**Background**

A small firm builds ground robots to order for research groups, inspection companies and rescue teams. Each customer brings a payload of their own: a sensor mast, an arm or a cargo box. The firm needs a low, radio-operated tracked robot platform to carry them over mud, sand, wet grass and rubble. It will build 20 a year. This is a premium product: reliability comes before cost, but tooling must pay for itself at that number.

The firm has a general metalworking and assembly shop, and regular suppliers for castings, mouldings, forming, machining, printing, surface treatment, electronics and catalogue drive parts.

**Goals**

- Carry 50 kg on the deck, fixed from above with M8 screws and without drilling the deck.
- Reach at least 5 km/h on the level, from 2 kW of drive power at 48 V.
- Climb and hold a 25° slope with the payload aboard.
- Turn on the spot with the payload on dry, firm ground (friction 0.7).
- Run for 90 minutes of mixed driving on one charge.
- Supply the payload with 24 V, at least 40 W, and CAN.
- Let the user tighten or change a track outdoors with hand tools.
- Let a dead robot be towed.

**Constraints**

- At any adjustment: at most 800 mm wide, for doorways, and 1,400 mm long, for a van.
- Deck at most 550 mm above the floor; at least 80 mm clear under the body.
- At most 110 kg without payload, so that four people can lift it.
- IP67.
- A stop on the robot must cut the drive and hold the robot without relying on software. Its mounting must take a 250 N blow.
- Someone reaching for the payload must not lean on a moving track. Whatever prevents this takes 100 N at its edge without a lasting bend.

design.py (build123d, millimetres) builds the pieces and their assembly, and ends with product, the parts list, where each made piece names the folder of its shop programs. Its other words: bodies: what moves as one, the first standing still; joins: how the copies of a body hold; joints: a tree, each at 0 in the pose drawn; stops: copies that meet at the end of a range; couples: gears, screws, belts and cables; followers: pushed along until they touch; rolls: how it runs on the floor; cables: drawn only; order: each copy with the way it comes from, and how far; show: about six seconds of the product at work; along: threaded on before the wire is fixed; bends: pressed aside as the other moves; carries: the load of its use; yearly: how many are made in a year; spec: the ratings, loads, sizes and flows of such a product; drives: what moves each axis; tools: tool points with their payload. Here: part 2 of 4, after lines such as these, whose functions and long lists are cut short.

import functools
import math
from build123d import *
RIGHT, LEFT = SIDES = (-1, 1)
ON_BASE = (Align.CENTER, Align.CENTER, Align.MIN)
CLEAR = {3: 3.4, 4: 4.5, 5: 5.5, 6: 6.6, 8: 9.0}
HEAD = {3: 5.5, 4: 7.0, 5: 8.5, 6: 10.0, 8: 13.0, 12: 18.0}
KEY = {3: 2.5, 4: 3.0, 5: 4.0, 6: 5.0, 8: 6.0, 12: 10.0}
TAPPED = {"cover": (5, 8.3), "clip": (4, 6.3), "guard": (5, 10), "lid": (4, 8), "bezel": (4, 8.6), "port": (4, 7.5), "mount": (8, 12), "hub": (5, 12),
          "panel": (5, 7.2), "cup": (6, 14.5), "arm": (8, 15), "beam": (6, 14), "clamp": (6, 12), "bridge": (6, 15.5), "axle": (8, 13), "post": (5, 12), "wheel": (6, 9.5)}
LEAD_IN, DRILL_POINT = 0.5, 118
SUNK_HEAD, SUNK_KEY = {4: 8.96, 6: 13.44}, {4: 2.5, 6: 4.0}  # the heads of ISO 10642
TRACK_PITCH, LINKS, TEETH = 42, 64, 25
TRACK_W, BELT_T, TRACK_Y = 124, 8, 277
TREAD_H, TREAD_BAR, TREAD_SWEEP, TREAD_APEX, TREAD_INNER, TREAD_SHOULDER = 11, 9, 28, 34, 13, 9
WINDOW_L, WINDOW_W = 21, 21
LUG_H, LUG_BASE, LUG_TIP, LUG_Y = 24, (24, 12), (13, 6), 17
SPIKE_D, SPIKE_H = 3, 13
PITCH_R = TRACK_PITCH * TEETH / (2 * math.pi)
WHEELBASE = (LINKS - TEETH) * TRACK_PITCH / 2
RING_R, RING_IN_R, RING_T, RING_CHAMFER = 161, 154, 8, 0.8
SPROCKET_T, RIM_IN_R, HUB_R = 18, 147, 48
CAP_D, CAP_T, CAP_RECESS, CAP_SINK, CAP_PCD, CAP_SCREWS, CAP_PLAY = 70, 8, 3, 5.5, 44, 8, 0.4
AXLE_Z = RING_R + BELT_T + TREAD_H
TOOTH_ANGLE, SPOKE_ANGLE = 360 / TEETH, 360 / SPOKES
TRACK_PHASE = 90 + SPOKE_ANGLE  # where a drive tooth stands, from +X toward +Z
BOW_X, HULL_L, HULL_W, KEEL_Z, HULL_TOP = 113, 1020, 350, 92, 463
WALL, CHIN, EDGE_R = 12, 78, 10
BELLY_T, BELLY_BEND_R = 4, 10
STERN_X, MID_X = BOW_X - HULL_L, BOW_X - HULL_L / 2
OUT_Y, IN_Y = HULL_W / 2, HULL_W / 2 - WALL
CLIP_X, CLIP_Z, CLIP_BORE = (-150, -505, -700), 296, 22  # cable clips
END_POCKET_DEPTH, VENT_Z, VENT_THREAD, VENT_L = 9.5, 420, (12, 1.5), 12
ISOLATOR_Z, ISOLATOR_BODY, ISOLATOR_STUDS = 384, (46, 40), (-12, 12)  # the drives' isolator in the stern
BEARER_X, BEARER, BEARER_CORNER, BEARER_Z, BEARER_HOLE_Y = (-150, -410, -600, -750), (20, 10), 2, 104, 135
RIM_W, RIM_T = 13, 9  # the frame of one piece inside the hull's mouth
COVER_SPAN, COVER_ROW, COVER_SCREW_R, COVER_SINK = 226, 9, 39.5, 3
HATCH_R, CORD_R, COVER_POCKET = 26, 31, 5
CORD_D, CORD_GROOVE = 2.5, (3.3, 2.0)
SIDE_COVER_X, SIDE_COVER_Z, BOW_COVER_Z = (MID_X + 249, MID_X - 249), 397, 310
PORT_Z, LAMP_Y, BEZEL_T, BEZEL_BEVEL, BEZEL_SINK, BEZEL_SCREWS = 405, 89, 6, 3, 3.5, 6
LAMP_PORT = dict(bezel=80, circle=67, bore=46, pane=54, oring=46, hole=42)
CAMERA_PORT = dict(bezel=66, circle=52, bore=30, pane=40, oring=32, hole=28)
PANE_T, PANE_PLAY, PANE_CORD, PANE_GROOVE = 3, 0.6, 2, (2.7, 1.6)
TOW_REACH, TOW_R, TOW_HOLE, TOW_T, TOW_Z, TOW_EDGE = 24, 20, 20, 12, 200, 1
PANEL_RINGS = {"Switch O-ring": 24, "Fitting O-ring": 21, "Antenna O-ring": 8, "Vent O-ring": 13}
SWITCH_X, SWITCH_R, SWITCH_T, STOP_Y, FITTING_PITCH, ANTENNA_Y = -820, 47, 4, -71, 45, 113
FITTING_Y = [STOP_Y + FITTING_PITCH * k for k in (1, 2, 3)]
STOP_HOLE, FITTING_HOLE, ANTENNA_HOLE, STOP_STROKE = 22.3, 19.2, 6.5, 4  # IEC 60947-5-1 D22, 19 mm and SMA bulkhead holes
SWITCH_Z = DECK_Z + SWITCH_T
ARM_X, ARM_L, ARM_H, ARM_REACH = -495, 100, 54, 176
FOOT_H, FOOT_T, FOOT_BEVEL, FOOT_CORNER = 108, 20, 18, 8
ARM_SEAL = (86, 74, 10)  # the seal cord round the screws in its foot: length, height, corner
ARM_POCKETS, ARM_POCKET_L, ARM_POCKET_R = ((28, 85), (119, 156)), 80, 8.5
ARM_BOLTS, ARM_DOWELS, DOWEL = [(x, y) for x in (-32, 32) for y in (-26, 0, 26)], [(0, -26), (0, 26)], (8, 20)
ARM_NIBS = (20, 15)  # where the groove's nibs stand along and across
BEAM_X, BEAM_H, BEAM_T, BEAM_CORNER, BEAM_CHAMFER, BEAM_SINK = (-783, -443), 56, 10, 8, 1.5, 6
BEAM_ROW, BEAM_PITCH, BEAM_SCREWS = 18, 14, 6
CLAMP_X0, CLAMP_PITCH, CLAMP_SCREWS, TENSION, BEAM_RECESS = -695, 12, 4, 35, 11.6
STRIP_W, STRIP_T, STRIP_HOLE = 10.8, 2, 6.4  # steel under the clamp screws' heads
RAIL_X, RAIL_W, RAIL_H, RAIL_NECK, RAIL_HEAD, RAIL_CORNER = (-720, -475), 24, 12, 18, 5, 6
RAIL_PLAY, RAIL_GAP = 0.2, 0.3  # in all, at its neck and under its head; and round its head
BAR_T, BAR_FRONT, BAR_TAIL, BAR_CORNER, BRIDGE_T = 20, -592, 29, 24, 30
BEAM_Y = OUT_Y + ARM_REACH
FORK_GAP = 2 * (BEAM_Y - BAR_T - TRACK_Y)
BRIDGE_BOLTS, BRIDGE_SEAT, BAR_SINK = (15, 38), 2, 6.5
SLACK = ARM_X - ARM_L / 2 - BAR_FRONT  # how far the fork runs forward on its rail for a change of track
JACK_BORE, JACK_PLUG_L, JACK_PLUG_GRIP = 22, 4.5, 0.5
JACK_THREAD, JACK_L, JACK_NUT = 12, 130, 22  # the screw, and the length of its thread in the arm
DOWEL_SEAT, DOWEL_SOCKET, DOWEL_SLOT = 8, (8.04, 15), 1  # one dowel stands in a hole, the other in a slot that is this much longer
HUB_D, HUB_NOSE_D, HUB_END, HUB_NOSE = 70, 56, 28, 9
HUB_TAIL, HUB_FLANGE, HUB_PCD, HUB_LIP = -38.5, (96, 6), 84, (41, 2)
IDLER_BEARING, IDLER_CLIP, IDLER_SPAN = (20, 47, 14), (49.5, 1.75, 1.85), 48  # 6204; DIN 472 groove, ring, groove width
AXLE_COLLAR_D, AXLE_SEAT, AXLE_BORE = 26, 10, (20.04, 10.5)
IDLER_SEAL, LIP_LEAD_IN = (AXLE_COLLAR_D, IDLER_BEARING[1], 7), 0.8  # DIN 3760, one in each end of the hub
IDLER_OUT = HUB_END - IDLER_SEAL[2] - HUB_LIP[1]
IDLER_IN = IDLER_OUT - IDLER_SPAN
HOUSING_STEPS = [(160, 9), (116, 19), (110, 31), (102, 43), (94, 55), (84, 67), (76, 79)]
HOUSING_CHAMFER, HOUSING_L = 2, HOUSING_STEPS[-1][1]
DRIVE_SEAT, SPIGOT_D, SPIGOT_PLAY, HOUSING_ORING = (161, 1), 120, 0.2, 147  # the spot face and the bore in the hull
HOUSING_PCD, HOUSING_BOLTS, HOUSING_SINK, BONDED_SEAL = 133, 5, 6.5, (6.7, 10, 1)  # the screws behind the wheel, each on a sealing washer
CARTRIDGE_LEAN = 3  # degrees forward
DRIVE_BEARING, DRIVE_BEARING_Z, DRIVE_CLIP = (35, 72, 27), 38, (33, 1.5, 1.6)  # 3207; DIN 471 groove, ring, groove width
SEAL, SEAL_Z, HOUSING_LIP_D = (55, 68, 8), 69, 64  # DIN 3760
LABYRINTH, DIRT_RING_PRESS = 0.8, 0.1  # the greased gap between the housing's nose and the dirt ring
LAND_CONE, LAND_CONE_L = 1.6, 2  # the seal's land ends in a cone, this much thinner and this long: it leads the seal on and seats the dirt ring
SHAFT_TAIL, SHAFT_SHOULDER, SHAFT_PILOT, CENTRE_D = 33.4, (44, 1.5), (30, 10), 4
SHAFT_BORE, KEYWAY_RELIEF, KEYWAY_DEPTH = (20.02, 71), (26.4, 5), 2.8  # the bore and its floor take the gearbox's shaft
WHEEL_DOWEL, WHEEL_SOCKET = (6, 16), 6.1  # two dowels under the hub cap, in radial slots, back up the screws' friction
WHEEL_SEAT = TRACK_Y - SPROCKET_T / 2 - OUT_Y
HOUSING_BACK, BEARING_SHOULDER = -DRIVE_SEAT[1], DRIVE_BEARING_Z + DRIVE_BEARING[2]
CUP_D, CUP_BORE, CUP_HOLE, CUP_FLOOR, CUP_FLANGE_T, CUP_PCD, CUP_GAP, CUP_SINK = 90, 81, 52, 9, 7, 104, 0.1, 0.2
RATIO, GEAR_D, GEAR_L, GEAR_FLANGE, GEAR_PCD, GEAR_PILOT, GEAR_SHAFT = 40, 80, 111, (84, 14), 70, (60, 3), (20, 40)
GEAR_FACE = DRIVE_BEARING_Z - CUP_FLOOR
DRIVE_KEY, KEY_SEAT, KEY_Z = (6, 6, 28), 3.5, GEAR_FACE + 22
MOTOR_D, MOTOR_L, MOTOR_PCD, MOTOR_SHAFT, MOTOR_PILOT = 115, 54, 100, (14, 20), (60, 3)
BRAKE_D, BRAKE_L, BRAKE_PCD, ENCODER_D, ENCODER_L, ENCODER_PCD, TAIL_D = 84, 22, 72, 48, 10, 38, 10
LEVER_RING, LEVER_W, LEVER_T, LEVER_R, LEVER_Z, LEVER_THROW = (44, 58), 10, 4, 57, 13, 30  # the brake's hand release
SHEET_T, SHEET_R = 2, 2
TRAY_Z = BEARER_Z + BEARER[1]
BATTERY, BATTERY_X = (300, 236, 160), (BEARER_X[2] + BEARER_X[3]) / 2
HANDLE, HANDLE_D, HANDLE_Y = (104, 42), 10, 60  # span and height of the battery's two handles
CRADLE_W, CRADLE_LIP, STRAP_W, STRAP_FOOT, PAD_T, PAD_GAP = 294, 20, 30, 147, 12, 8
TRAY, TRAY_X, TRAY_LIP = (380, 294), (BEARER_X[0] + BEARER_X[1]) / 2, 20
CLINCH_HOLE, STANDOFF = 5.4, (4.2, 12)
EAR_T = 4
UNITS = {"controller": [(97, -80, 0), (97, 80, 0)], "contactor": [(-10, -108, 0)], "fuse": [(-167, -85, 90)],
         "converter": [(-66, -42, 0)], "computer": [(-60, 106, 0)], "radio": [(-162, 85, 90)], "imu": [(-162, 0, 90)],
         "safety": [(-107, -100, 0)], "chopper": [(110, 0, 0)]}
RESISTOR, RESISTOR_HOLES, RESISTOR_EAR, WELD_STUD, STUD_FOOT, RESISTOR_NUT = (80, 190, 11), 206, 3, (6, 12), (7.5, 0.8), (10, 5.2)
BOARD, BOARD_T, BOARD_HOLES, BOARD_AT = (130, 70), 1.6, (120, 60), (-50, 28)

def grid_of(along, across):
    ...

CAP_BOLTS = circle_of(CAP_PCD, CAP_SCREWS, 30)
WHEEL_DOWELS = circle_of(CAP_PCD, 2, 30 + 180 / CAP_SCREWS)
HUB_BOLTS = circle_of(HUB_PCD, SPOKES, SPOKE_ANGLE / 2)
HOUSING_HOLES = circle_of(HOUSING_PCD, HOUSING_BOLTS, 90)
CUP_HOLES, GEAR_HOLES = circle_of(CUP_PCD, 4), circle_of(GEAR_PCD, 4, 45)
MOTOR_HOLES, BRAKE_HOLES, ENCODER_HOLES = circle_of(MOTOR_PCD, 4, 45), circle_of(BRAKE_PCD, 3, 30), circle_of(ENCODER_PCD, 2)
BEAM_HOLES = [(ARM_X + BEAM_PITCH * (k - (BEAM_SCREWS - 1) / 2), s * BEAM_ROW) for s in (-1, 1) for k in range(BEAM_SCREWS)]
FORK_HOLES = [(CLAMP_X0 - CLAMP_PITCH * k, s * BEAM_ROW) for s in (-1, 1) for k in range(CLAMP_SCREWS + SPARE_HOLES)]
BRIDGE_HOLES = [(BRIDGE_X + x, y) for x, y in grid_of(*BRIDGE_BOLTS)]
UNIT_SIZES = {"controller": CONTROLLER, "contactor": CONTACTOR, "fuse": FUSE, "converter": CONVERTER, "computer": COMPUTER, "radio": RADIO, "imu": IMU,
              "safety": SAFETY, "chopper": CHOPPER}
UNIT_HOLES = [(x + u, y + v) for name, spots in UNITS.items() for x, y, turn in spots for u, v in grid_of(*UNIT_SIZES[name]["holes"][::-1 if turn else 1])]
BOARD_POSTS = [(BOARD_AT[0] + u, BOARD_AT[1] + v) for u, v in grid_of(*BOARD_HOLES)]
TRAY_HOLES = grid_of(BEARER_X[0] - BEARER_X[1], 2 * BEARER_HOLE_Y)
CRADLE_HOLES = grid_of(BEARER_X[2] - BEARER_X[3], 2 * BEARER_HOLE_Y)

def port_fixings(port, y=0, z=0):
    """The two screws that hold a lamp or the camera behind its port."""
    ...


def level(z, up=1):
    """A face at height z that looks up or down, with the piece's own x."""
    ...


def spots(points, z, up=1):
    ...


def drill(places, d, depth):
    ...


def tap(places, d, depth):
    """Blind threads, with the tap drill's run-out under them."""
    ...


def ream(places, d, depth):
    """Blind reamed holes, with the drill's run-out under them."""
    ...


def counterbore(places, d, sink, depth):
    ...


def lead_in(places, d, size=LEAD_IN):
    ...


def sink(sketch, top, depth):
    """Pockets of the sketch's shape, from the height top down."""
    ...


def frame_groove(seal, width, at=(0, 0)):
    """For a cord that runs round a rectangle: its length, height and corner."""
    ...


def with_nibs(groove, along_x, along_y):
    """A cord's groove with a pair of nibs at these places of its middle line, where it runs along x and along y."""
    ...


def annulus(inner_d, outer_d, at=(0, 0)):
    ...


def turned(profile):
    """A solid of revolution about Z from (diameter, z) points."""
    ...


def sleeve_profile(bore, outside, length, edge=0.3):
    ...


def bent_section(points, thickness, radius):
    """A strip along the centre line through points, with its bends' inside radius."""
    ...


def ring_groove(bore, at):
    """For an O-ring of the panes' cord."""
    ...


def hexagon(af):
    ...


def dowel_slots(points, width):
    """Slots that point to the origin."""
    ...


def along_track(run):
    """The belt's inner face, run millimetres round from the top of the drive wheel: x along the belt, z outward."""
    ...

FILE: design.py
def make_track():
    """Endless corded rubber track: drive windows, two rows of guide lugs, chevron bars with their moulding spikes."""
    first = math.radians(TRACK_PHASE - 90) * PITCH_R
    windows = [along_track(first + TRACK_PITCH * k) for k in range(LINKS)]
    bars = [along_track(first + TRACK_PITCH * (k + 0.5)) for k in range(LINKS)]
    edge, back = TRACK_W / 2 - 1, -TREAD_SWEEP / 2
    root = [(-back, edge), (back, TREAD_APEX), (-back / 2, TREAD_INNER)]
    on_bar = lambda inset: (-back - TREAD_SWEEP * inset / (edge - TREAD_APEX), edge - inset)
    crest = [on_bar(TREAD_SHOULDER), *root[1:]]
    with BuildPart() as link:
        for s in (-1, 1):
            for z, width, line in ((BELT_T - 2, TREAD_BAR + 3, root), (BELT_T + TREAD_H, TREAD_BAR - 1, crest)):
                with BuildSketch(level(z)):
                    Polygon(*([(x + width / 2, s * y) for x, y in line] + [(x - width / 2, s * y) for x, y in line[::-1]])[::s], align=None)
            loft(ruled=True)
            for z, size in ((1, LUG_BASE), (-LUG_H, LUG_TIP)):
                with BuildSketch(level(z)):
                    with Locations((0, s * LUG_Y)):
                        Rectangle(*size)
            loft(ruled=True)
    spikes = [Pos(x, s * y, BELT_T + TREAD_H - 1) for x, y in (on_bar(TREAD_SHOULDER + 4), (back + 1, TREAD_APEX)) for s in (-1, 1)]
    with BuildPart() as track:
        with BuildSketch(Plane.XZ):
            with Locations((-WHEELBASE / 2, 0)):
                SlotCenterToCenter(WHEELBASE, 2 * (RING_R + BELT_T))
                SlotCenterToCenter(WHEELBASE, 2 * RING_R, mode=Mode.SUBTRACT)
        extrude(amount=TRACK_W / 2, both=True)
        with Locations(*windows):
            Box(WINDOW_L, WINDOW_W, 3 * BELT_T, mode=Mode.SUBTRACT)
        with Locations(*bars):
            add(link.solids(), clean=False)
        with Locations(*[bar * spike for bar in bars if bar.position.Z > -0.7 * RING_R for spike in spikes]):
            Cylinder(SPIKE_D / 2, SPIKE_H + 1, align=ON_BASE)
        with Locations((-WHEELBASE / 2, 0, -AXLE_Z - 5)):
            Box(2 * WHEELBASE, 2 * TRACK_W, 10, mode=Mode.SUBTRACT)
    return track.part


# ---------------------------------------------------------------- drive; z outward from the hull's outer face

def housing_outside():
    """From the back face to the nose."""
    points, base = [], HOUSING_BACK
    for d, top in HOUSING_STEPS:
        points += [(d, base), (d, top - HOUSING_CHAMFER), (d - 2 * HOUSING_CHAMFER, top)]
        base = top
    return points


def housing_bore():
    """From the back face to the nose: the seats of cup and bearing, the lip, and the seal's seat, which is open to the nose."""
    bore = DRIVE_BEARING[1] - 0.02
    return [(CUP_D + 2, HOUSING_BACK), (CUP_D, HOUSING_BACK + 1), (CUP_D, DRIVE_BEARING_Z), (bore + 1, DRIVE_BEARING_Z), (bore, DRIVE_BEARING_Z + 1), (bore, BEARING_SHOULDER),
            (HOUSING_LIP_D, BEARING_SHOULDER), (HOUSING_LIP_D, SEAL_Z), (SEAL[1], SEAL_Z), (SEAL[1], HOUSING_L - 1.2), (SEAL[1] + 1, HOUSING_L)]


def make_drive_housing():
    with BuildPart() as housing:
        add(turned(housing_outside() + housing_bore()[::-1]))
        counterbore(spots(HOUSING_HOLES, HOUSING_STEPS[0][1]), 6, HOUSING_SINK, HOUSING_STEPS[0][1] - HOUSING_BACK)
        tap(spots(CUP_HOLES, HOUSING_BACK, -1), *TAPPED["cup"])
    return housing.part


CUP_BACK, CUP_TOP = HOUSING_BACK - CUP_FLANGE_T, DRIVE_BEARING_Z - CUP_GAP


def cup_outside():
    """From the flange's back to the floor."""
    spigot, d = SPIGOT_D - SPIGOT_PLAY, CUP_D - 0.04
    return [(spigot - 2, CUP_BACK), (spigot, CUP_BACK + 1), (spigot, HOUSING_BACK), (d, HOUSING_BACK), (d, CUP_TOP - 1), (d - 2, CUP_TOP)]


def cup_bore():
    pilot, floor = GEAR_PILOT[0], GEAR_FACE + GEAR_PILOT[1] + 0.5
    return [(CUP_BORE + 1, CUP_BACK), (CUP_BORE, CUP_BACK + 0.5), (CUP_BORE, GEAR_FACE), (pilot + 1, GEAR_FACE), (pilot, GEAR_FACE + 0.5), (pilot, floor), (CUP_HOLE, floor), (CUP_HOLE, CUP_TOP)]


def make_gearbox_cup():
    with BuildPart() as cup:
        add(turned(cup_outside() + cup_bore()[::-1]))
        drill(spots(CUP_HOLES, HOUSING_BACK), CLEAR[6], CUP_FLANGE_T)
        drill(spots(GEAR_HOLES, CUP_TOP), CLEAR[6], CUP_FLOOR)
        lead_in(spots(GEAR_HOLES, CUP_TOP), CLEAR[6], (SUNK_HEAD[6] - CLEAR[6]) / 2 + CUP_SINK)
    return cup.part


def shaft_profile():
    """From the gearbox end to the wheel's pilot. The seal's land is its largest diameter, so that a new seal goes on over the wheel's end."""
    seat, (shoulder_d, shoulder_l), land, pilot, nose = DRIVE_BEARING[0] + 0.01, SHAFT_SHOULDER, SEAL[0], SHAFT_PILOT[0] - 0.04, WHEEL_SEAT + SHAFT_PILOT[1]
    return [(0, SHAFT_TAIL), (seat - 1, SHAFT_TAIL), (seat, SHAFT_TAIL + 1), (seat, BEARING_SHOULDER), (shoulder_d, BEARING_SHOULDER), (shoulder_d, BEARING_SHOULDER + shoulder_l),
            (land, BEARING_SHOULDER + shoulder_l), (land, WHEEL_SEAT - LAND_CONE_L), (land - LAND_CONE, WHEEL_SEAT), (pilot, WHEEL_SEAT), (pilot, nose - 1), (pilot - 2, nose), (0, nose)]


KEY_FLOOR, KEYWAY_END = GEAR_SHAFT[0] / 2 - KEY_SEAT, SHAFT_BORE[1] - KEYWAY_RELIEF[1]


def make_drive_shaft():
    (bore, floor), tail = SHAFT_BORE, spots([(0, 0)], SHAFT_TAIL, -1)
    with BuildPart() as shaft:
        add(turned(shaft_profile()))
        sink(annulus(DRIVE_CLIP[0], SHAFT_SHOULDER[0]), DRIVE_BEARING_Z, DRIVE_CLIP[2])
        drill(tail, bore, floor - SHAFT_TAIL)
        lead_in(tail, bore)
        drill(spots([(0, 0)], floor), *KEYWAY_RELIEF)
        with Locations((0, 0, SHAFT_TAIL)):
            Box(GEAR_SHAFT[0] / 2 + KEYWAY_DEPTH, DRIVE_KEY[0] + 0.03, KEYWAY_END - SHAFT_TAIL, align=(Align.MIN, Align.CENTER, Align.MIN), mode=Mode.SUBTRACT)
        with Locations(*spots([(0, 0)], WHEEL_SEAT + SHAFT_PILOT[1])):
            Cone(0, CENTRE_D / 2, CENTRE_D / 2 * math.sqrt(3), align=(Align.CENTER, Align.CENTER, Align.MAX), mode=Mode.SUBTRACT)  # centre for grinding
        tap(spots(CAP_BOLTS, WHEEL_SEAT), *TAPPED["wheel"])
        ream(spots(WHEEL_DOWELS, WHEEL_SEAT), WHEEL_DOWEL[0], DOWEL_SEAT)
    return shaft.part


def dirt_ring_profile():
    """It turns with the wheel, reaches into the housing's nose and keeps grit off the seal. Its lip is caught between the shaft's cone and the sprocket."""
    bore, neck, outside = SEAL[0] - DIRT_RING_PRESS, SEAL[1] - 2 * LABYRINTH, HOUSING_STEPS[-1][0]
    tip, face = SEAL_Z + SEAL[2] + LABYRINTH, HOUSING_L + LABYRINTH
    lip, lip_root = SEAL[0] - LAND_CONE, WHEEL_SEAT - LAND_CONE_L * (1 - DIRT_RING_PRESS / LAND_CONE)
    return [(bore + 1, tip), (neck - 0.6, tip), (neck, tip + 0.3), (neck, face), (outside, face), (outside, WHEEL_SEAT - 1), (outside - 2, WHEEL_SEAT), (lip, WHEEL_SEAT),
            (bore, lip_root), (bore, tip + 0.5)]


def make_dirt_ring():
    return turned(dirt_ring_profile())


# ---------------------------------------------------------------- outrigger; x forward, z outward

def arm_pockets():
    with BuildSketch(Plane.XZ) as pockets:
        for low, high in ARM_POCKETS:
            with Locations((0, (low + high) / 2)):
                RectangleRounded(ARM_POCKET_L, high - low, ARM_POCKET_R)
    return pockets.sketch


def arm_groove():
    (length, height, _), (x, y) = ARM_SEAL, ARM_NIBS
    return with_nibs(frame_groove(ARM_SEAL, CORD_GROOVE[0]), grid_of(2 * x, height), grid_of(length, 2 * y))


def arm_rail_seat():
    """Open to the rear"""
    with BuildSketch() as seat:
        with Locations((RAIL_X[1] - ARM_X + 7, 0)):
            RectangleRounded(ARM_L, RAIL_W + RAIL_PLAY / 2, 6.5, align=(Align.MAX, Align.CENTER))
    return seat.sketch


JACK_Z = TRACK_Y - OUT_Y


def make_outrigger_arm():
    """Origin in the middle of its foot, on the hull."""
    half = [(FOOT_H / 2, 0), (FOOT_H / 2, FOOT_T - FOOT_BEVEL), (FOOT_H / 2 - FOOT_BEVEL, FOOT_T), (ARM_H / 2, FOOT_T), (ARM_H / 2, ARM_REACH)]
    with BuildPart() as arm:
        with BuildSketch(Plane.YZ):
            Polygon(*half, *[(-y, z) for y, z in half[::-1]], align=None)
        extrude(amount=ARM_L / 2, both=True)
        with BuildSketch():
            RectangleRounded(ARM_L, FOOT_H, FOOT_CORNER)
        extrude(amount=ARM_REACH, mode=Mode.INTERSECT)
        extrude(arm_pockets(), ARM_H, both=True, mode=Mode.SUBTRACT)
        mouth = [Plane((ARM_L / 2, 0, JACK_Z), z_dir=(1, 0, 0))]
        drill(mouth, JACK_THREAD, ARM_L)
        drill(mouth, JACK_BORE, ARM_L - JACK_NUT)
        lead_in(mouth, JACK_BORE)
        with Locations(mouth[0].offset(JACK_NUT - ARM_L)):
            Cone(0, JACK_BORE / 2, JACK_BORE / 2 / math.tan(math.radians(DRILL_POINT / 2)), align=(Align.CENTER, Align.CENTER, Align.MAX), mode=Mode.SUBTRACT)
        sink(arm_groove(), CORD_GROOVE[1], CORD_GROOVE[1])
        tap(spots(ARM_BOLTS, 0, -1), *TAPPED["arm"])
        ream(spots(ARM_DOWELS[:1], 0, -1), *DOWEL_SOCKET)
        sink(dowel_slots(ARM_DOWELS[1:], DOWEL_SOCKET[0]), DOWEL_SOCKET[1], DOWEL_SOCKET[1])
        sink(arm_rail_seat(), ARM_REACH, RAIL_H + RAIL_GAP)
        tap(spots([(x - ARM_X, y) for x, y in BEAM_HOLES], ARM_REACH), *TAPPED["beam"])
    return arm.part


def beam_slots(width):
    length = CLAMP_PITCH * (CLAMP_SCREWS - 1) + TENSION
    with BuildSketch() as slots:
        with Locations(*[(CLAMP_X0 - length / 2, s * BEAM_ROW) for s in (-1, 1)]):
            SlotCenterToCenter(length, width)
    return slots.sketch


def beam_recesses():
    """Each row of screws lies in one recess."""
    with BuildSketch() as recesses:
        add(beam_slots(BEAM_RECESS))
        with Locations(*[(ARM_X, s * BEAM_ROW) for s in (-1, 1)]):
            SlotCenterToCenter(BEAM_PITCH * (BEAM_SCREWS - 1), BEAM_RECESS)
    return recesses.sketch


def rail_outline(width):
    """The rail's head or neck; its rounded corners lead the fork on."""
    inset = RAIL_W - width
    with BuildSketch() as outline:
        with Locations((sum(RAIL_X) / 2, 0)):
            RectangleRounded(RAIL_X[1] - RAIL_X[0] - inset, width, RAIL_CORNER - inset / 2)
    return outline.sketch


def beam_outline():
    with BuildSketch() as outline:
        with Locations((sum(BEAM_X) / 2, 0)):
            RectangleRounded(BEAM_X[1] - BEAM_X[0], BEAM_H, BEAM_CORNER)
    return outline.sketch


def make_beam():
    with BuildPart() as beam:
        extrude(beam_outline(), BEAM_T)
        chamfer(beam.faces().sort_by(Axis.Z)[-1].edges(), BEAM_CHAMFER)
        drill(spots(BEAM_HOLES, BEAM_T), CLEAR[6], BEAM_T)
        sink(beam_slots(CLEAR[6]), BEAM_T, BEAM_T)
        sink(beam_recesses(), BEAM_T, BEAM_SINK)
        extrude(rail_outline(RAIL_NECK), -RAIL_H)
        extrude(rail_outline(RAIL_W).moved(Location((0, 0, -RAIL_H))), RAIL_HEAD)
    return beam.part


STRIP_HOLES = [(CLAMP_PITCH * (k - (CLAMP_SCREWS - 1) / 2), 0) for k in range(CLAMP_SCREWS)]


def make_clamp_strip():
    with BuildPart() as strip:
        with BuildSketch():
            SlotCenterToCenter(CLAMP_PITCH * (CLAMP_SCREWS - 1), STRIP_W)
        extrude(amount=STRIP_T)
        drill(spots(STRIP_HOLES, STRIP_T), STRIP_HOLE, STRIP_T)
    return strip.part


def bar_outline():
    with BuildSketch() as outline:
        with Locations((BAR_FRONT, 0)):
            Rectangle(BAR_FRONT + WHEELBASE + BAR_TAIL, ARM_H, align=(Align.MAX, Align.CENTER))
        fillet(outline.vertices().group_by(Axis.X)[0], BAR_CORNER)
    return outline.sketch


def bar_pocket():
    """Lightening pocket in the face toward the wheel"""
    rear, front = -WHEELBASE + AXLE_COLLAR_D, BAR_FRONT - BRIDGE_T - 8
    with BuildSketch() as pocket:
        with Locations(((rear + front) / 2, 0)):
            RectangleRounded(front - rear, 2 * BEAM_ROW - 12, 7)
    return pocket.sketch


BAR_POCKET_DEPTH = 15


def fork_bar():
    """z = 0 is the face toward the wheel."""
    with BuildPart() as bar:
        extrude(bar_outline(), BAR_T)
        with Locations((BAR_FRONT, 0, 0)):
            Box(BRIDGE_T, ARM_H, BRIDGE_SEAT, align=(Align.MAX, Align.CENTER, Align.MIN), mode=Mode.SUBTRACT)
        drill(spots([(-WHEELBASE, 0)], 0, -1), *AXLE_BORE)
        lead_in(spots([(-WHEELBASE, 0)], 0, -1), AXLE_BORE[0])
        counterbore(spots(BRIDGE_HOLES, BAR_T), 6, BAR_SINK, BAR_T)
    return bar.part


# The T-slot for the rail
WAY_END, WAY_DEPTH, WAY_LIP = RAIL_X[0] - SLACK, RAIL_H + RAIL_GAP, RAIL_H - RAIL_HEAD - RAIL_PLAY
WAY_NECK, WAY_W = RAIL_NECK + RAIL_PLAY, RAIL_W + 2 * RAIL_GAP


def way_outline(width):
    """Open to the front."""
    front = BAR_FRONT + RAIL_W
    with BuildSketch() as outline:
        SlotCenterPoint(((WAY_END + front) / 2, 0), (front, 0), width)
    return outline.sketch


def make_fork_bar_outer():
    with BuildPart() as bar:
        add(fork_bar())
        sink(way_outline(WAY_NECK), BAR_T, WAY_DEPTH)
        sink(way_outline(WAY_W), BAR_T - WAY_LIP, WAY_DEPTH - WAY_LIP)
        tap(spots(FORK_HOLES, BAR_T), *TAPPED["clamp"])
    return bar.part


def make_fork_bar_inner():
    with BuildPart() as bar:
        add(fork_bar())
        sink(bar_pocket(), BAR_POCKET_DEPTH, BAR_POCKET_DEPTH)
        drill(spots([(-WHEELBASE, 0)], BAR_T), CLEAR[8], BAR_T)
    return bar.part


BRIDGE_L = FORK_GAP + 2 * BRIDGE_SEAT


def bridge_windows():
    with BuildSketch(Plane.YZ) as windows:
        with Locations((0, -22), (0, 22)):
            RectangleRounded(ARM_H - 14, 20, 6.5)
    return windows.sketch


def make_fork_bridge():
    with BuildPart() as bridge:
        Box(BRIDGE_T, ARM_H, BRIDGE_L)
        for up in (-1, 1):
            tap(spots(grid_of(*BRIDGE_BOLTS), up * BRIDGE_L / 2, up), *TAPPED["bridge"])
        extrude(bridge_windows(), BRIDGE_T, both=True, mode=Mode.SUBTRACT)
    return bridge.part


def hub_outside():
    """Origin in the wheel's middle plane; from the inboard end to the nose."""
    seat, (flange_d, flange_t), end, d = -SPROCKET_T / 2, HUB_FLANGE, HUB_END, HUB_D - 0.04
    return [(HUB_NOSE_D + 2, HUB_TAIL), (HUB_NOSE_D + 4, HUB_TAIL + 1), (HUB_NOSE_D + 4, seat - flange_t), (flange_d, seat - flange_t), (flange_d, seat), (d, seat),
            (d, end - HUB_NOSE - 2), (d - 4, end - HUB_NOSE), (HUB_NOSE_D, end - HUB_NOSE), (HUB_NOSE_D, end - 2), (HUB_NOSE_D - 4, end)]


def hub_bore():
    bore = IDLER_BEARING[1] - 0.02  # N7: the outer rings turn under the load
    stop = HUB_END - IDLER_SEAL[2]
    return [(bore + 1, HUB_TAIL), (bore, HUB_TAIL + 0.7), (bore, IDLER_OUT), (HUB_LIP[0], IDLER_OUT), (HUB_LIP[0], stop), (IDLER_SEAL[1], stop), (IDLER_SEAL[1], HUB_END - 0.7),
            (IDLER_SEAL[1] + 1, HUB_END)]


def make_idler_hub():
    with BuildPart() as hub:
        add(turned(hub_outside() + hub_bore()[::-1]))
        drill(spots([(0, 0)], IDLER_IN), IDLER_CLIP[0], IDLER_CLIP[2])
        drill(spots(HUB_BOLTS, -SPROCKET_T / 2), CLEAR[5], HUB_FLANGE[1])
    return hub.part


def axle_profile():
    """From the inboard end to the outboard end."""
    d, cheek = IDLER_BEARING[0] - 0.01, FORK_GAP / 2
    end = cheek + AXLE_SEAT
    return [(0, -end), (d - 2, -end), (d, 1 - end), (d, IDLER_OUT), (AXLE_COLLAR_D - 2 * LIP_LEAD_IN, IDLER_OUT), (AXLE_COLLAR_D, IDLER_OUT + 2 * LIP_LEAD_IN),
            (AXLE_COLLAR_D, cheek), (d, cheek), (d, end - 1), (d - 2, end), (0, end)]


def make_idler_axle():
    with BuildPart() as axle:
        add(turned(axle_profile()))
        tap(spots([(0, 0)], -FORK_GAP / 2 - AXLE_SEAT, -1), *TAPPED["axle"])
    return axle.part


IDLER_SPACER = (IDLER_BEARING[0] + 0.2, AXLE_COLLAR_D, IDLER_SPAN - 2 * IDLER_BEARING[2])
IDLER_BUSH = (IDLER_BEARING[0] + 0.2, AXLE_COLLAR_D, FORK_GAP / 2 + IDLER_IN)


def make_idler_spacer():
    return turned(sleeve_profile(*IDLER_SPACER))


def make_idler_bush():
    return turned(sleeve_profile(*IDLER_BUSH, LIP_LEAD_IN))


# ---------------------------------------------------------------- trays and board

def channel_line(width, lip):
    """The middle of a sheet with both edges turned up; width and lip are outside sizes."""
    half = (width - SHEET_T) / 2
    return [(-half, lip), (-half, SHEET_T / 2), (half, SHEET_T / 2), (half, lip)]


CRADLE_L = BATTERY[0] + 2 * (SHEET_T + SHEET_R)


def cradle_windows():
    with BuildSketch() as windows:
        RectangleRounded(110, 190, 15)
        with Locations((-112, 0), (112, 0)):
            RectangleRounded(40, 190, 15)
    return windows.sketch


def make_battery_cradle():
    with BuildPart() as cradle:
        extrude(Plane.XZ * bent_section(channel_line(CRADLE_L, CRADLE_LIP), SHEET_T, SHEET_R), CRADLE_W / 2, both=True)
        drill(spots(CRADLE_HOLES, SHEET_T), CLEAR[6], SHEET_T)
        sink(cradle_windows(), SHEET_T, SHEET_T)
    return cradle.part


def strap_line():
    leg, top = BATTERY[1] / 2 + 0.5 + SHEET_T / 2, BATTERY[2] + PAD_GAP + SHEET_T / 2
    half = [(STRAP_FOOT, SHEET_T / 2), (leg, SHEET_T / 2), (leg, top)]
    return [(-y, z) for y, z in half] + half[::-1]


def make_battery_strap():
    with BuildPart() as strap:
        extrude(Plane.YZ * bent_section(strap_line(), SHEET_T, SHEET_R), STRAP_W / 2, both=True)
        drill(spots([(0, s * BEARER_HOLE_Y) for s in SIDES], SHEET_T), CLEAR[6], SHEET_T)
    return strap.part


def make_battery_pad():
    with BuildPart() as pad:
        with BuildSketch():
            RectangleRounded(STRAP_W - 2, BATTERY[1] - 20, 3)
        extrude(amount=PAD_T)
    return pad.part


def make_equipment_tray():
    with BuildPart() as tray:
        extrude(Plane.YZ * bent_section(channel_line(TRAY[1], TRAY_LIP), SHEET_T, SHEET_R), TRAY[0] / 2, both=True)
        drill(spots(TRAY_HOLES, SHEET_T), CLEAR[6], SHEET_T)
        drill(spots(UNIT_HOLES, SHEET_T), CLINCH_HOLE, SHEET_T)
        drill(spots(BOARD_POSTS, SHEET_T), STANDOFF[0], SHEET_T)
    return tray.part


def make_control_board():
    with BuildPart() as board:
        with BuildSketch():
            Rectangle(*BOARD)
            with Locations(*grid_of(*BOARD_HOLES)):
                Circle(1.6, mode=Mode.SUBTRACT)
        extrude(amount=BOARD_T)
    return board.part


# ---------------------------------------------------------------- standard parts

def socket_screw(d, length, head, key, depth):
    """head: its (diameter, z) points from the shank to the top."""
    with BuildPart() as screw:
        add(turned([(0, -length), (d - 1.2, -length), (d, 0.6 - length), *head, (0, head[-1][1])]))
        sink(hexagon(key), head[-1][1], depth)
    return screw.part


def make_cap_screw(d, length):  # ISO 4762
    return socket_screw(d, length, [(d, 0), (HEAD[d], 0), (HEAD[d], 0.9 * d), (HEAD[d] - 0.2 * d, d)], KEY[d], 0.55 * d)


def make_button_screw(length):  # ISO 7380 M5
    return socket_screw(5, length, [(5, 0), (9.5, 0), (9.5, 0.4), (8.6, 1.1), (6.6, 2.1), (3.8, 2.75)], 3, 1.6)


def make_sunk_screw(d, length):  # ISO 10642
    return socket_screw(d, length, [(d, (d - SUNK_HEAD[d]) / 2), (SUNK_HEAD[d], 0)], SUNK_KEY[d], 0.375 * d)


def make_dowel(d, length):  # ISO 2338
    return turned([(0, 0), (d - 1.2, 0), (d, 0.6), (d, length - 0.6), (d - 1.2, length), (0, length)])


def make_inner_ring(bore, outside, width):
    land = bore + 0.32 * (outside - bore)
    return turned([(bore, 0), (land, 0), (land, width), (bore, width)])


def make_outer_ring(bore, outside, width):
    """With its balls and seals."""
    lip, land = bore + 0.32 * (outside - bore) + 0.1, outside - 0.25 * (outside - bore)
    return turned([(lip, 0.3), (land, 0.3), (land, 0), (outside, 0), (outside, width), (land, width), (land, width - 0.3), (lip, width - 0.3)])


def make_circlip(bore, groove, thickness):  # DIN 472
    with BuildPart() as clip:
        extrude(annulus(bore - 6, groove), thickness)
        with Locations((groove / 2, 0, 0)):
            Box(20, 12, 3 * thickness, mode=Mode.SUBTRACT)
    return clip.part


def make_shaft_circlip():  # DIN 471
    with BuildPart() as clip:
        extrude(annulus(DRIVE_CLIP[0], DRIVE_CLIP[0] + 8), DRIVE_CLIP[1])
        with Locations((-DRIVE_CLIP[0] / 2, 0, 0)):
            Box(12, 4, 3 * DRIVE_CLIP[1], mode=Mode.SUBTRACT)
    return clip.part


def make_shaft_seal(bore, outside, width):  # DIN 3760 AS, two lips
    """Its open side, with the spring, is at z = 0 and faces the water."""
    lip = bore + 0.3 * (outside - bore)
    return turned([(outside - 3, 0), (outside, 0), (outside, width), (bore, width), (bore, width - 1), (bore + 2, width - 2.5), (bore, 2), (bore, 1),
                   (lip, 1), (lip, width - 2), (outside - 3, width - 2)])


def make_bonded_seal():
    with BuildPart() as washer:
        extrude(annulus(*BONDED_SEAL[:2]), BONDED_SEAL[2])
    return washer.part


def make_jack_plug():
    """Flush in the mouth of the jack's bore."""
    d, length = JACK_BORE + JACK_PLUG_GRIP, JACK_PLUG_L
    return turned([(0, -1.5), (d - 4, -1.5), (d - 4, -length), (d - 2, -length), (d, 1 - length), (d, -LEAD_IN), (JACK_BORE + 2 * LEAD_IN, 0), (0, 0)])


def make_weld_stud():  # ISO 13918 PT
    (d, length), (foot_d, foot_t) = WELD_STUD, STUD_FOOT
    return turned([(0, 0), (foot_d, 0), (foot_d, foot_t), (d, foot_t), (d, length - 0.5), (d - 1, length), (0, length)])


def key_outline():
    with BuildSketch(Plane((KEY_FLOOR, 0, KEY_Z), x_dir=(0, 0, 1), z_dir=(1, 0, 0))) as outline:
        SlotOverall(DRIVE_KEY[2], DRIVE_KEY[0])
    return outline.sketch


def make_drive_key():
    with BuildPart() as key:
        extrude(key_outline(), DRIVE_KEY[1])
    return key.part


def make_oring(bore, cord):
    with BuildPart() as ring:
        Torus((bore + cord) / 2, cord / 2)
    return ring.part


def make_cover_seal():
    with BuildPart() as cord:
        with BuildSketch(Plane.YZ):
            with Locations((CORD_R, 0), (-CORD_R, 0)):
                Circle(CORD_D / 2)
        extrude(amount=COVER_SPAN / 2, both=True)
        for s in (-1, 1):
            end = cord.faces().filter_by(GeomType.PLANE).sort_by_distance((s * COVER_SPAN / 2, -s * CORD_R, 0))[0]
            revolve(end, Axis((s * COVER_SPAN / 2, 0, 0), (0, 0, 1)), 180)
    return cord.part


def make_frame_seal(seal, d):
    with BuildPart() as cord:
        with BuildSketch(mode=Mode.PRIVATE) as way:
            RectangleRounded(*seal)
        path = way.wire()
        with BuildSketch(Plane(path @ 0, z_dir=path % 0)):
            Circle(d / 2)
        sweep(path=path)
    return cord.part


def make_clinch_nut():  # M4
    return turned([(4, -0.9), (CLINCH_HOLE, -0.9), (CLINCH_HOLE, 0), (7.9, 0), (7.9, 2), (4, 2)])


def make_standoff():  # M3
    return turned([(3, 0), (STANDOFF[0], 0), STANDOFF, (3, STANDOFF[1])])


def make_panel_nut(d, af, height=3):
    with BuildPart() as nut:
        extrude(hexagon(af), height)
        drill(spots([(0, 0)], height), d, height)
    return nut.part


def ring_seat(name, up=1):
    """The O-ring's groove in a flange that stands on z = 0, or hangs under it."""
    sink(ring_groove(PANEL_RINGS[name], (0, 0)), max(up, 0) * PANE_GROOVE[1], PANE_GROOVE[1])


def make_vent():
    """The thread points to -z."""
    d = VENT_THREAD[0]
    with BuildPart() as vent:
        add(turned([(0, -VENT_L), (d, -VENT_L), (d, 0), (d + 9, 0), (d + 9, 2.5), (0, 2.5)]))
        extrude(hexagon(17), 7)
        ring_seat("Vent O-ring")
    return vent.part


CLIP_FOOT, CLIP_RISE = 3, CLIP_BORE / 2 + 11


def make_cable_clip():
    with BuildPart() as clip:
        with BuildSketch(Plane.YZ):
            with Locations((CLIP_RISE, CLIP_BORE / 2 + 2)):
                Circle(CLIP_BORE / 2 + 2)
                Circle(CLIP_BORE / 2, mode=Mode.SUBTRACT)
            Polygon((-6, 0), (CLIP_RISE, 0), (CLIP_RISE, 1.5), (CLIP_RISE - 8, CLIP_FOOT), (-6, CLIP_FOOT), align=None)
        extrude(amount=5, both=True)
        drill(spots([(0, 0)], CLIP_FOOT), CLEAR[4], CLIP_FOOT)
    return clip.part


# ---------------------------------------------------------------- gearbox, motor, brake and encoder; z as for the drive housing, y up

GEAR_REAR = GEAR_FACE - GEAR_L
MOTOR_REAR = GEAR_REAR - MOTOR_L
BRAKE_REAR = MOTOR_REAR - BRAKE_L
ENCODER_REAR = BRAKE_REAR - ENCODER_L
GEAR_COLLAR, GEAR_INPUT_D, CARRIER_D, CARRIER_T, ROTOR_D, RUN_GAP = 25, 36, 60, 22, 60, 0.2

STAGE_SPLIT = GEAR_FACE - 55  # the second stage and the output's bearings lie in front of it; the first stage and the motor's clamp behind
MOTOR_SINK, BRAKE_SINK, ENCODER_SINK = 12, 5, 3.5
# Sockets, as the place where the cable leaves
MOTOR_PLUG, BRAKE_PLUG, ENCODER_PLUG = (0, MOTOR_D / 2 - 2, GEAR_REAR - 22), (0, BRAKE_D / 2 + 8, MOTOR_REAR - 5), (0, ENCODER_D / 2 + 8, BRAKE_REAR - 5)


def radial_socket(at, width, length):
    with Locations(at):
        Box(width, 18 if width > 20 else 10, length, align=(Align.CENTER, Align.MAX, Align.CENTER))


def flatted(d):
    """A shaft's section with its driving flat."""
    with BuildSketch() as section:
        Circle(d / 2)
        with Locations((d - 1, 0)):
            Rectangle(d, d, mode=Mode.SUBTRACT)
    return section.sketch


def make_gearbox_case():
    (square, flange_t), pilot, nose, recess = GEAR_FLANGE, GEAR_PILOT[0] - 0.03, GEAR_FACE + GEAR_PILOT[1], GEAR_REAR + MOTOR_PILOT[1] + 1
    front, rear = GEAR_COLLAR + RUN_GAP, GEAR_INPUT_D + RUN_GAP
    with BuildPart() as case:
        add(turned([(front, nose), (pilot - 1, nose), (pilot, nose - 0.5), (pilot, GEAR_FACE), (GEAR_D, GEAR_FACE), (GEAR_D, GEAR_REAR), (MOTOR_PILOT[0], GEAR_REAR),
                    (MOTOR_PILOT[0], recess), (rear, recess), (rear, STAGE_SPLIT), (front, STAGE_SPLIT)]))
        with BuildSketch(level(GEAR_REAR)):
            Rectangle(square, square)
            Circle(MOTOR_D / 2, mode=Mode.INTERSECT)
            Circle(GEAR_D / 2 - 1, mode=Mode.SUBTRACT)
        extrude(amount=flange_t)
        for top in (STAGE_SPLIT + CARRIER_T + 2, STAGE_SPLIT - 2):
            drill(spots([(0, 0)], top + 0.05), CARRIER_D + RUN_GAP, CARRIER_T + 0.1)
        drill(spots(GEAR_HOLES, GEAR_FACE), 6, 10)
        drill(spots(MOTOR_HOLES, GEAR_REAR, -1), 5, 12)
    return case.part


def make_gearbox_output():
    d, tip, collar, base = GEAR_SHAFT[0], GEAR_FACE + GEAR_SHAFT[1], GEAR_FACE + GEAR_PILOT[1] + 1, STAGE_SPLIT + 0.25
    with BuildPart() as carrier:
        add(turned([(0, base), (GEAR_COLLAR, base), (GEAR_COLLAR, collar), (d, collar), (d, tip - 1), (d - 2, tip), (0, tip)]))
        extrude(annulus(d, CARRIER_D).moved(Location((0, 0, STAGE_SPLIT + 2))), CARRIER_T)
        extrude(key_outline(), DRIVE_KEY[1], mode=Mode.SUBTRACT)
    return carrier.part


def make_gearbox_input():
    top, base = STAGE_SPLIT - 0.25, GEAR_REAR + MOTOR_PILOT[1] + 1
    with BuildPart() as sun:
        add(turned([(0, base), (GEAR_INPUT_D, base), (GEAR_INPUT_D, top), (0, top)]))
        extrude(annulus(GEAR_INPUT_D - 2, CARRIER_D).moved(Location((0, 0, STAGE_SPLIT - 2))), -CARRIER_T)
        sink(flatted(MOTOR_SHAFT[0]), GEAR_REAR + MOTOR_SHAFT[1] + 1, MOTOR_SHAFT[1])
    return sun.part


def make_motor_stator():
    pilot, bore, air, tail = MOTOR_PILOT[0] - 0.03, MOTOR_SHAFT[0] + 0.1, ROTOR_D + 1, TAIL_D + 0.1
    with BuildPart() as stator:
        add(turned([(bore, GEAR_REAR + MOTOR_PILOT[1]), (pilot, GEAR_REAR + MOTOR_PILOT[1]), (pilot, GEAR_REAR), (MOTOR_D - 2, GEAR_REAR), (MOTOR_D, GEAR_REAR - 1), (MOTOR_D, MOTOR_REAR + 2),
                    (MOTOR_D - 4, MOTOR_REAR), (tail, MOTOR_REAR), (tail, MOTOR_REAR + 9), (air, MOTOR_REAR + 9), (air, GEAR_REAR - 9), (bore, GEAR_REAR - 9)]))
        with Locations(MOTOR_PLUG):
            Box(30, 4, 26, align=(Align.CENTER, Align.MIN, Align.CENTER), mode=Mode.SUBTRACT)  # its socket is flush, to pass the hull's bore
        counterbore(spots(MOTOR_HOLES, MOTOR_REAR, -1), 5, MOTOR_SINK, MOTOR_L)
        drill(spots(BRAKE_HOLES, MOTOR_REAR, -1), 4, 11)
    return stator.part


def make_motor_rotor():
    d, front, rear = MOTOR_SHAFT[0], GEAR_REAR - 9.2, MOTOR_REAR + 9.2
    with BuildPart() as rotor:
        add(turned([(0, GEAR_REAR + MOTOR_PILOT[1]), (d, GEAR_REAR + MOTOR_PILOT[1]), (d, front), (ROTOR_D, front), (ROTOR_D, rear), (TAIL_D, rear), (TAIL_D, MOTOR_REAR), (0, MOTOR_REAR)]))
        extrude(flatted(d).moved(Location((0, 0, GEAR_REAR))), MOTOR_SHAFT[1], dir=(0, 0, 1))
        extrude(flatted(TAIL_D).moved(Location((0, 0, MOTOR_REAR))), BRAKE_L + ENCODER_L - 3, dir=(0, 0, -1))
    return rotor.part


def disc_case(d, front, length, disc_d):
    """A round case with the room for a disc 3 to 7 behind its front face."""
    bore, room = TAIL_D + 2, disc_d + 1
    return turned([(bore, front), (d, front), (d, front - length + 1), (d - 2, front - length), (bore, front - length), (bore, front - 7.1), (room, front - 7.1), (room, front - 2.9), (bore, front - 2.9)])


def shaft_disc(d, front):
    with BuildPart() as disc:
        extrude((annulus(0, d) - flatted(TAIL_D)).moved(Location((0, 0, front - 3))), 4, dir=(0, 0, -1))
    return disc.part


def lever_outline(turns=(0,), play=0):
    """The release lever's cam ring, and its arm at these turns."""
    with BuildSketch() as outline:
        add(annulus(LEVER_RING[0] - play, LEVER_RING[1] + play))
        for turn in turns:
            with Locations(Rot(0, 0, turn) * Pos(0, LEVER_RING[0] / 2 + 2)):
                Rectangle(LEVER_W, LEVER_R - LEVER_RING[0] / 2 - 2, align=(Align.CENTER, Align.MIN))
    return outline.sketch


def make_brake_magnet():
    with BuildPart() as magnet:
        add(disc_case(BRAKE_D, MOTOR_REAR, BRAKE_L, ROTOR_D))
        radial_socket(BRAKE_PLUG, 12, 8)
        sink(lever_outline(range(-LEVER_THROW // 2, LEVER_THROW // 2 + 1, LEVER_THROW // 3), RUN_GAP), MOTOR_REAR - LEVER_Z + 0.05, LEVER_T + 0.1)
        counterbore(spots(BRAKE_HOLES, BRAKE_REAR, -1), 4, BRAKE_SINK, BRAKE_L)
        drill(spots(ENCODER_HOLES, BRAKE_REAR, -1), 3, 8)
    return magnet.part


def make_brake_lever():
    """Thrown over, it latches and holds the brake open, so that a dead robot can be towed. A hand reaches it through the bow's hatch."""
    with BuildPart() as lever:
        extrude(lever_outline([-LEVER_THROW / 2]).moved(Location((0, 0, MOTOR_REAR - LEVER_Z))), LEVER_T, dir=(0, 0, -1))
    return lever.part


def make_brake_disc():
    return shaft_disc(ROTOR_D, MOTOR_REAR)


def make_encoder_reader():
    with BuildPart() as reader:
        add(disc_case(ENCODER_D, BRAKE_REAR, ENCODER_L, 26))
        radial_socket(ENCODER_PLUG, 14, 7)
        drill(spots(ENCODER_HOLES, ENCODER_REAR, -1), CLEAR[3], ENCODER_L)
        drill(spots(ENCODER_HOLES, ENCODER_REAR, -1), 6, ENCODER_SINK)
    return reader.part


def make_encoder_disc():
    return shaft_disc(26, BRAKE_REAR)


# ---------------------------------------------------------------- electric units

SOCKET_H = 10
# Terminal studs and keyed sockets on top of each unit
STUDS = {"controller": {"plus": (-42, -22), "minus": (-42, 22)}, "contactor": {"in": (-13, -10), "out": (13, -10)},
         "fuse": {"in": (20, 0), "out": (-20, 0)}, "battery": {"plus": (115, -70), "minus": (115, -20)}, "chopper": {"plus": (-28, -13), "minus": (-28, 13)}}
SOCKETS = {"controller": {"motor": (40, 0), "encoder": (22, 26), "can": (-10, 0), "enable": (-10, -26)}, "contactor": {"coil": (8, 12), "mirror": (-8, 12)},
           "converter": {"in": (-26, -16), "key": (-26, 16), "out": (26, 0)}, "computer": {"board": (-10, -12), "camera": (36, 10), "radio": (-36, 10)},
           "radio": {"data": (-16, 0), "aerial": (16, 0)}, "imu": {"board": (0, 0)}, "battery": {"charge": (-120, -30)}, "chopper": {"resistor": (0, 12)},
           "safety": {"stop": (-22, -12), "board": (-22, 12), "enable": (0, 12), "mirror": (22, -12)}}


def terminals(name, top):
    with Locations(*[(x, y, top) for x, y in STUDS.get(name, {}).values()] or [(0, 0, 0)]):
        if name in STUDS:
            Cylinder(6.5, SOCKET_H - 4, align=ON_BASE)
            Cylinder(4, SOCKET_H, align=ON_BASE)
    for x, y in SOCKETS.get(name, {}).values():
        with Locations((x, y, top)):
            Box(14, 12, SOCKET_H, align=ON_BASE)


def make_unit(name):
    """A cased unit on a base with fixing ears."""
    (length, width, height), holes = UNIT_SIZES[name]["body"], UNIT_SIZES[name]["holes"]
    with BuildPart() as unit:
        with BuildSketch():
            RectangleRounded(holes[0] + 12, width, 4)
        extrude(amount=EAR_T)
        with BuildSketch():
            RectangleRounded(length, width, 20 if name == "contactor" else 3)
        extrude(amount=height)
        terminals(name, height)
        drill(spots(grid_of(*holes), EAR_T), CLEAR[4], EAR_T)
    return unit.part


def make_isolator():
    """Origin on the stern plate's inner face; its neck and key point out along +z."""
    (d, length), neck = ISOLATOR_BODY, WALL + 6
    with BuildPart() as switch:
        add(turned([(0, -length), (d, -length), (d, 0), (22, 0), (22, neck), (0, neck)]))
        with Locations((0, 0, neck)):
            Box(6, 20, 16, align=ON_BASE)
        with Locations(*spots([(0, y) for y in ISOLATOR_STUDS], -length, -1)):
            Cylinder(6.5, SOCKET_H - 4, align=ON_BASE)
            Cylinder(4, SOCKET_H, align=ON_BASE)
        ring_seat("Switch O-ring", -1)
    return switch.part


def make_battery():
    with BuildPart() as pack:
        with BuildSketch():
            RectangleRounded(*BATTERY[:2], 10)
        extrude(amount=BATTERY[2])
        terminals("battery", BATTERY[2])
        span, height = HANDLE
        for s in SIDES:
            with BuildSketch(Plane.XZ.offset(s * HANDLE_Y)):
                with Locations((0, BATTERY[2])):
                    RectangleRounded(span + HANDLE_D, 2 * height, 1.5 * HANDLE_D)
                    RectangleRounded(span - HANDLE_D, 2 * (height - HANDLE_D), HANDLE_D / 2, mode=Mode.SUBTRACT)
            extrude(amount=HANDLE_D, both=True)
    return pack.part


RESISTOR_STUDS = grid_of(0, RESISTOR_HOLES)
RESISTOR_LEAD = (25, RESISTOR[1] / 2, 7)


def make_brake_resistor():
    with BuildPart() as resistor:
        Box(*RESISTOR, align=ON_BASE)
        Box(RESISTOR[0], RESISTOR_HOLES + 16, RESISTOR_EAR, align=ON_BASE)
        drill(spots(RESISTOR_STUDS, RESISTOR_EAR), CLEAR[6], RESISTOR_EAR)
        drill(spots(RESISTOR_STUDS, 0, -1), STUD_FOOT[0] + 1, STUD_FOOT[1] + 0.2)
    return resistor.part


BILGE, BILGE_X = (14, 36, 8), -80


def make_bilge_sensor():
    with BuildPart() as sensor:
        Box(*BILGE, align=ON_BASE)
    return sensor.part


PORT_UNIT_L = 34


def port_unit(port, body_d):
    """Origin on the bow plate's inner face; its nose looks through the hole along +z."""
    nose = port["hole"] - 1
    with BuildPart() as unit:
        add(turned([(0, 4), (nose - 8, 4), (nose - 4, 7), (nose, 7), (nose, 0), (body_d, 0), (body_d, 10 - PORT_UNIT_L), (body_d - 6, 7 - PORT_UNIT_L),
                    (12, 7 - PORT_UNIT_L), (12, -PORT_UNIT_L), (0, -PORT_UNIT_L)]))
        with BuildSketch():
            SlotCenterToCenter(port["circle"], 14)
        extrude(amount=-EAR_T)
        drill(spots(port_fixings(port), 0), CLEAR[4], EAR_T)
    return unit.part


def make_lamp():
    return port_unit(LAMP_PORT, 52)


def make_camera():
    return port_unit(CAMERA_PORT, 38)


STOP_COLLAR, STOP_TOP, CAP_BASE, ANTENNA_BASE = 14, 32, 12, 18
PANEL_UNIT_L, AERIAL_TAIL = 40, 18


def make_stop_switch():
    with BuildPart() as switch:
        add(turned([(0, -PANEL_UNIT_L), (21, -PANEL_UNIT_L), (21, -12), (22, -12), (22, 0), (31, 0), (31, STOP_COLLAR), (28, STOP_COLLAR), (28, STOP_COLLAR + 8),
                    (12.2, STOP_COLLAR + 8), (12.2, STOP_COLLAR + 7), (16.2, STOP_COLLAR + 7), (16.2, STOP_COLLAR + 5 - STOP_STROKE), (0, STOP_COLLAR + 5 - STOP_STROKE)]))
        ring_seat("Switch O-ring")
    return switch.part


def make_stop_head():
    roof = STOP_COLLAR + 8 + STOP_STROKE + 1
    return turned([(0, STOP_COLLAR + 5), (16, STOP_COLLAR + 5), (16, STOP_COLLAR + 7), (12, STOP_COLLAR + 7), (12, roof), (31.4, roof), (31.4, STOP_COLLAR - 1), (33, STOP_COLLAR - 1),
                   (34, STOP_TOP - 6), (36, STOP_TOP - 3.5), (41, STOP_TOP - 2.5), (41, STOP_TOP - 1), (30, STOP_TOP), (0, STOP_TOP)])


def make_fitting():
    """Key switch or socket for a 19 mm hole, with a thread for its cap."""
    with BuildPart() as fitting:
        add(turned([(0, -PANEL_UNIT_L), (18, -PANEL_UNIT_L), (18, -12), (19, -12), (19, 0), (26, 0), (26, 6), (22, 6), (22, CAP_BASE + 12), (16, CAP_BASE + 12), (16, CAP_BASE), (0, CAP_BASE)]))
        extrude(hexagon(28), 4)
        ring_seat("Fitting O-ring")
    return fitting.part


def make_fitting_cap():
    return turned([(22, CAP_BASE), (29, CAP_BASE), (30, CAP_BASE + 1), (30, CAP_BASE + 17), (28, CAP_BASE + 18), (0, CAP_BASE + 18), (0, CAP_BASE + 12), (22, CAP_BASE + 12)])


def make_antenna_base():
    with BuildPart() as base:
        add(turned([(0, -AERIAL_TAIL), (6.35, -AERIAL_TAIL), (6.35, 0), (12, 0), (12, 8), (9, 8), (9, ANTENNA_BASE - 6), (13, ANTENNA_BASE - 6), (13, ANTENNA_BASE), (6, ANTENNA_BASE), (6, ANTENNA_BASE + 6), (0, ANTENNA_BASE + 6)]))
        extrude(hexagon(14), 3)
        ring_seat("Antenna O-ring")
    return base.part


def make_antenna():
    return turned([(6, ANTENNA_BASE), (13, ANTENNA_BASE), (12, ANTENNA_BASE + 12), (5.5, ANTENNA_BASE + 56), (4, ANTENNA_BASE + 114), (5.5, ANTENNA_BASE + 116),
                   (5.5, ANTENNA_BASE + 128), (0, ANTENNA_BASE + 129), (0, ANTENNA_BASE + 6), (6, ANTENNA_BASE + 6)])


# ---------------------------------------------------------------- where everything stands

FLIP = Rot(180, 0, 0)


def flank(side, y, x=0):
    """At axle height, y from the middle: x forward, z outward."""
    return Location(Plane((x, side * y, AXLE_Z), x_dir=(1, 0, 0), z_dir=(0, side, 0)))


def upright(side, y, x=0, z=AXLE_Z):
    """The same, turned so that its y is up on both sides."""
    return Pos(0, 0, z - AXLE_Z) * flank(side, y, x) * Rot(0, 0, 0 if side == RIGHT else 180)


def on(frames, points=((0, 0),), z=0, flip=False):
    return [frame * Pos(x, y, z) * (FLIP if flip else Pos()) for frame in frames for x, y in points]


# The wheels' teeth stand in the track's windows; the wheelbase is a whole number of pitches and a half.
DRIVE_TURN = {RIGHT: TRACK_PHASE, LEFT: TRACK_PHASE + 5 * TOOTH_ANGLE}
IDLER_TURN = TRACK_PHASE - 9.5 * TOOTH_ANGLE
CARTRIDGES = [upright(s, OUT_Y) * Rot(0, 0, s * CARTRIDGE_LEAN) for s in SIDES]
SHAFTS = [flank(s, OUT_Y) * Rot(0, 0, -s * DRIVE_TURN[s]) for s in SIDES]
DRIVE_WHEELS = on(SHAFTS, z=TRACK_Y - OUT_Y)
IDLERS = [flank(s, TRACK_Y, -WHEELBASE) * Rot(0, 0, -s * IDLER_TURN) for s in SIDES]
WHEEL_FACES = [wheel * turn for wheel in DRIVE_WHEELS + IDLERS for turn in (Pos(), FLIP)]
ARMS = [flank(s, OUT_Y, ARM_X) for s in SIDES]
BEAMS = [flank(s, BEAM_Y) for s in SIDES]
FORKS = [flank(s, TRACK_Y) for s in SIDES]
AXLES = on(FORKS, [(-WHEELBASE, 0)])
BOW = Location(Plane((BOW_X - WALL, 0, 0), x_dir=(0, 1, 0), z_dir=(1, 0, 0)))
STERN = Location(Plane((STERN_X + WALL, 0, 0), x_dir=(0, -1, 0), z_dir=(-1, 0, 0)))
COVERS = [upright(s, OUT_Y, x, SIDE_COVER_Z) for s in SIDES for x in SIDE_COVER_X] + [BOW * Pos(0, BOW_COVER_Z, WALL)]
LAMPS, CAMERAS = on([BOW], [(s * LAMP_Y, PORT_Z) for s in SIDES]), on([BOW], [(0, PORT_Z)])
CLIPS = [upright(-s, -IN_Y, x, CLIP_Z) for s in SIDES for x in CLIP_X]
PANEL = Pos(SWITCH_X, 0, SWITCH_Z) * Rot(0, 0, 90)
STOP, FITTINGS, AERIAL = on([PANEL], [(STOP_Y, 0)]), on([PANEL], [(y, 0) for y in FITTING_Y]), on([PANEL], [(ANTENNA_Y, 0)])
TRAY_AT, CRADLE_AT = Pos(TRAY_X, 0, TRAY_Z), Pos(BATTERY_X, 0, TRAY_Z)
UNIT_AT = {name: [TRAY_AT * Pos(x, y, SHEET_T) * Rot(0, 0, turn) for x, y, turn in at] for name, at in UNITS.items()}
UNIT_AT["battery"] = [CRADLE_AT * Pos(0, 0, SHEET_T)]
BOARD_PLACE = TRAY_AT * Pos(*BOARD_AT, STANDOFF[1])
STRAPS = [Pos(x, 0, TRAY_Z + SHEET_T) for x in BEARER_X[2:]]
SQUEEZED, RING_SQUEEZED = CORD_GROOVE[1] / 2, PANE_GROOVE[1] / 2  # a seal's middle lies half way down its groove
CAP_Z = SPROCKET_T / 2 - CAP_RECESS
HOUSING_SEAT, STRIP_SEAT = HOUSING_STEPS[0][1] - HOUSING_SINK, BEAM_T - BEAM_SINK
RESISTOR_AT = Pos(TRAY_X, 0, KEEL_Z + BELLY_T)

PLACES = {
    "Side plate right": [flank(RIGHT, IN_Y)],
    "Side plate left": [flank(LEFT, IN_Y)],
    "Bow plate": [BOW],
    "Stern plate": [STERN],
    "Belly": [Pos(MID_X, 0, KEEL_Z)],
    "Bearer": [Pos(x, 0, BEARER_Z) for x in BEARER_X],
    "Strut": [Pos(ARM_X, 0, AXLE_Z)],
    "Rim frame": [Pos(MID_X, 0, HULL_TOP - RIM_T)],
    "Weld stud": on([RESISTOR_AT], RESISTOR_STUDS),
    "Towing eye": [upright(RIGHT, -TOW_T / 2, BOW_X, TOW_Z)],
    "Vent": [STERN * Pos(0, VENT_Z, WALL)],
    "Vent O-ring": [STERN * Pos(0, VENT_Z, WALL + RING_SQUEEZED)],
    "Switch O-ring": [STERN * Pos(0, ISOLATOR_Z, -RING_SQUEEZED), *on(STOP, z=RING_SQUEEZED)],
    "Fitting O-ring": on(FITTINGS, z=RING_SQUEEZED),
    "Antenna O-ring": on(AERIAL, z=RING_SQUEEZED),
    "Cover": COVERS,
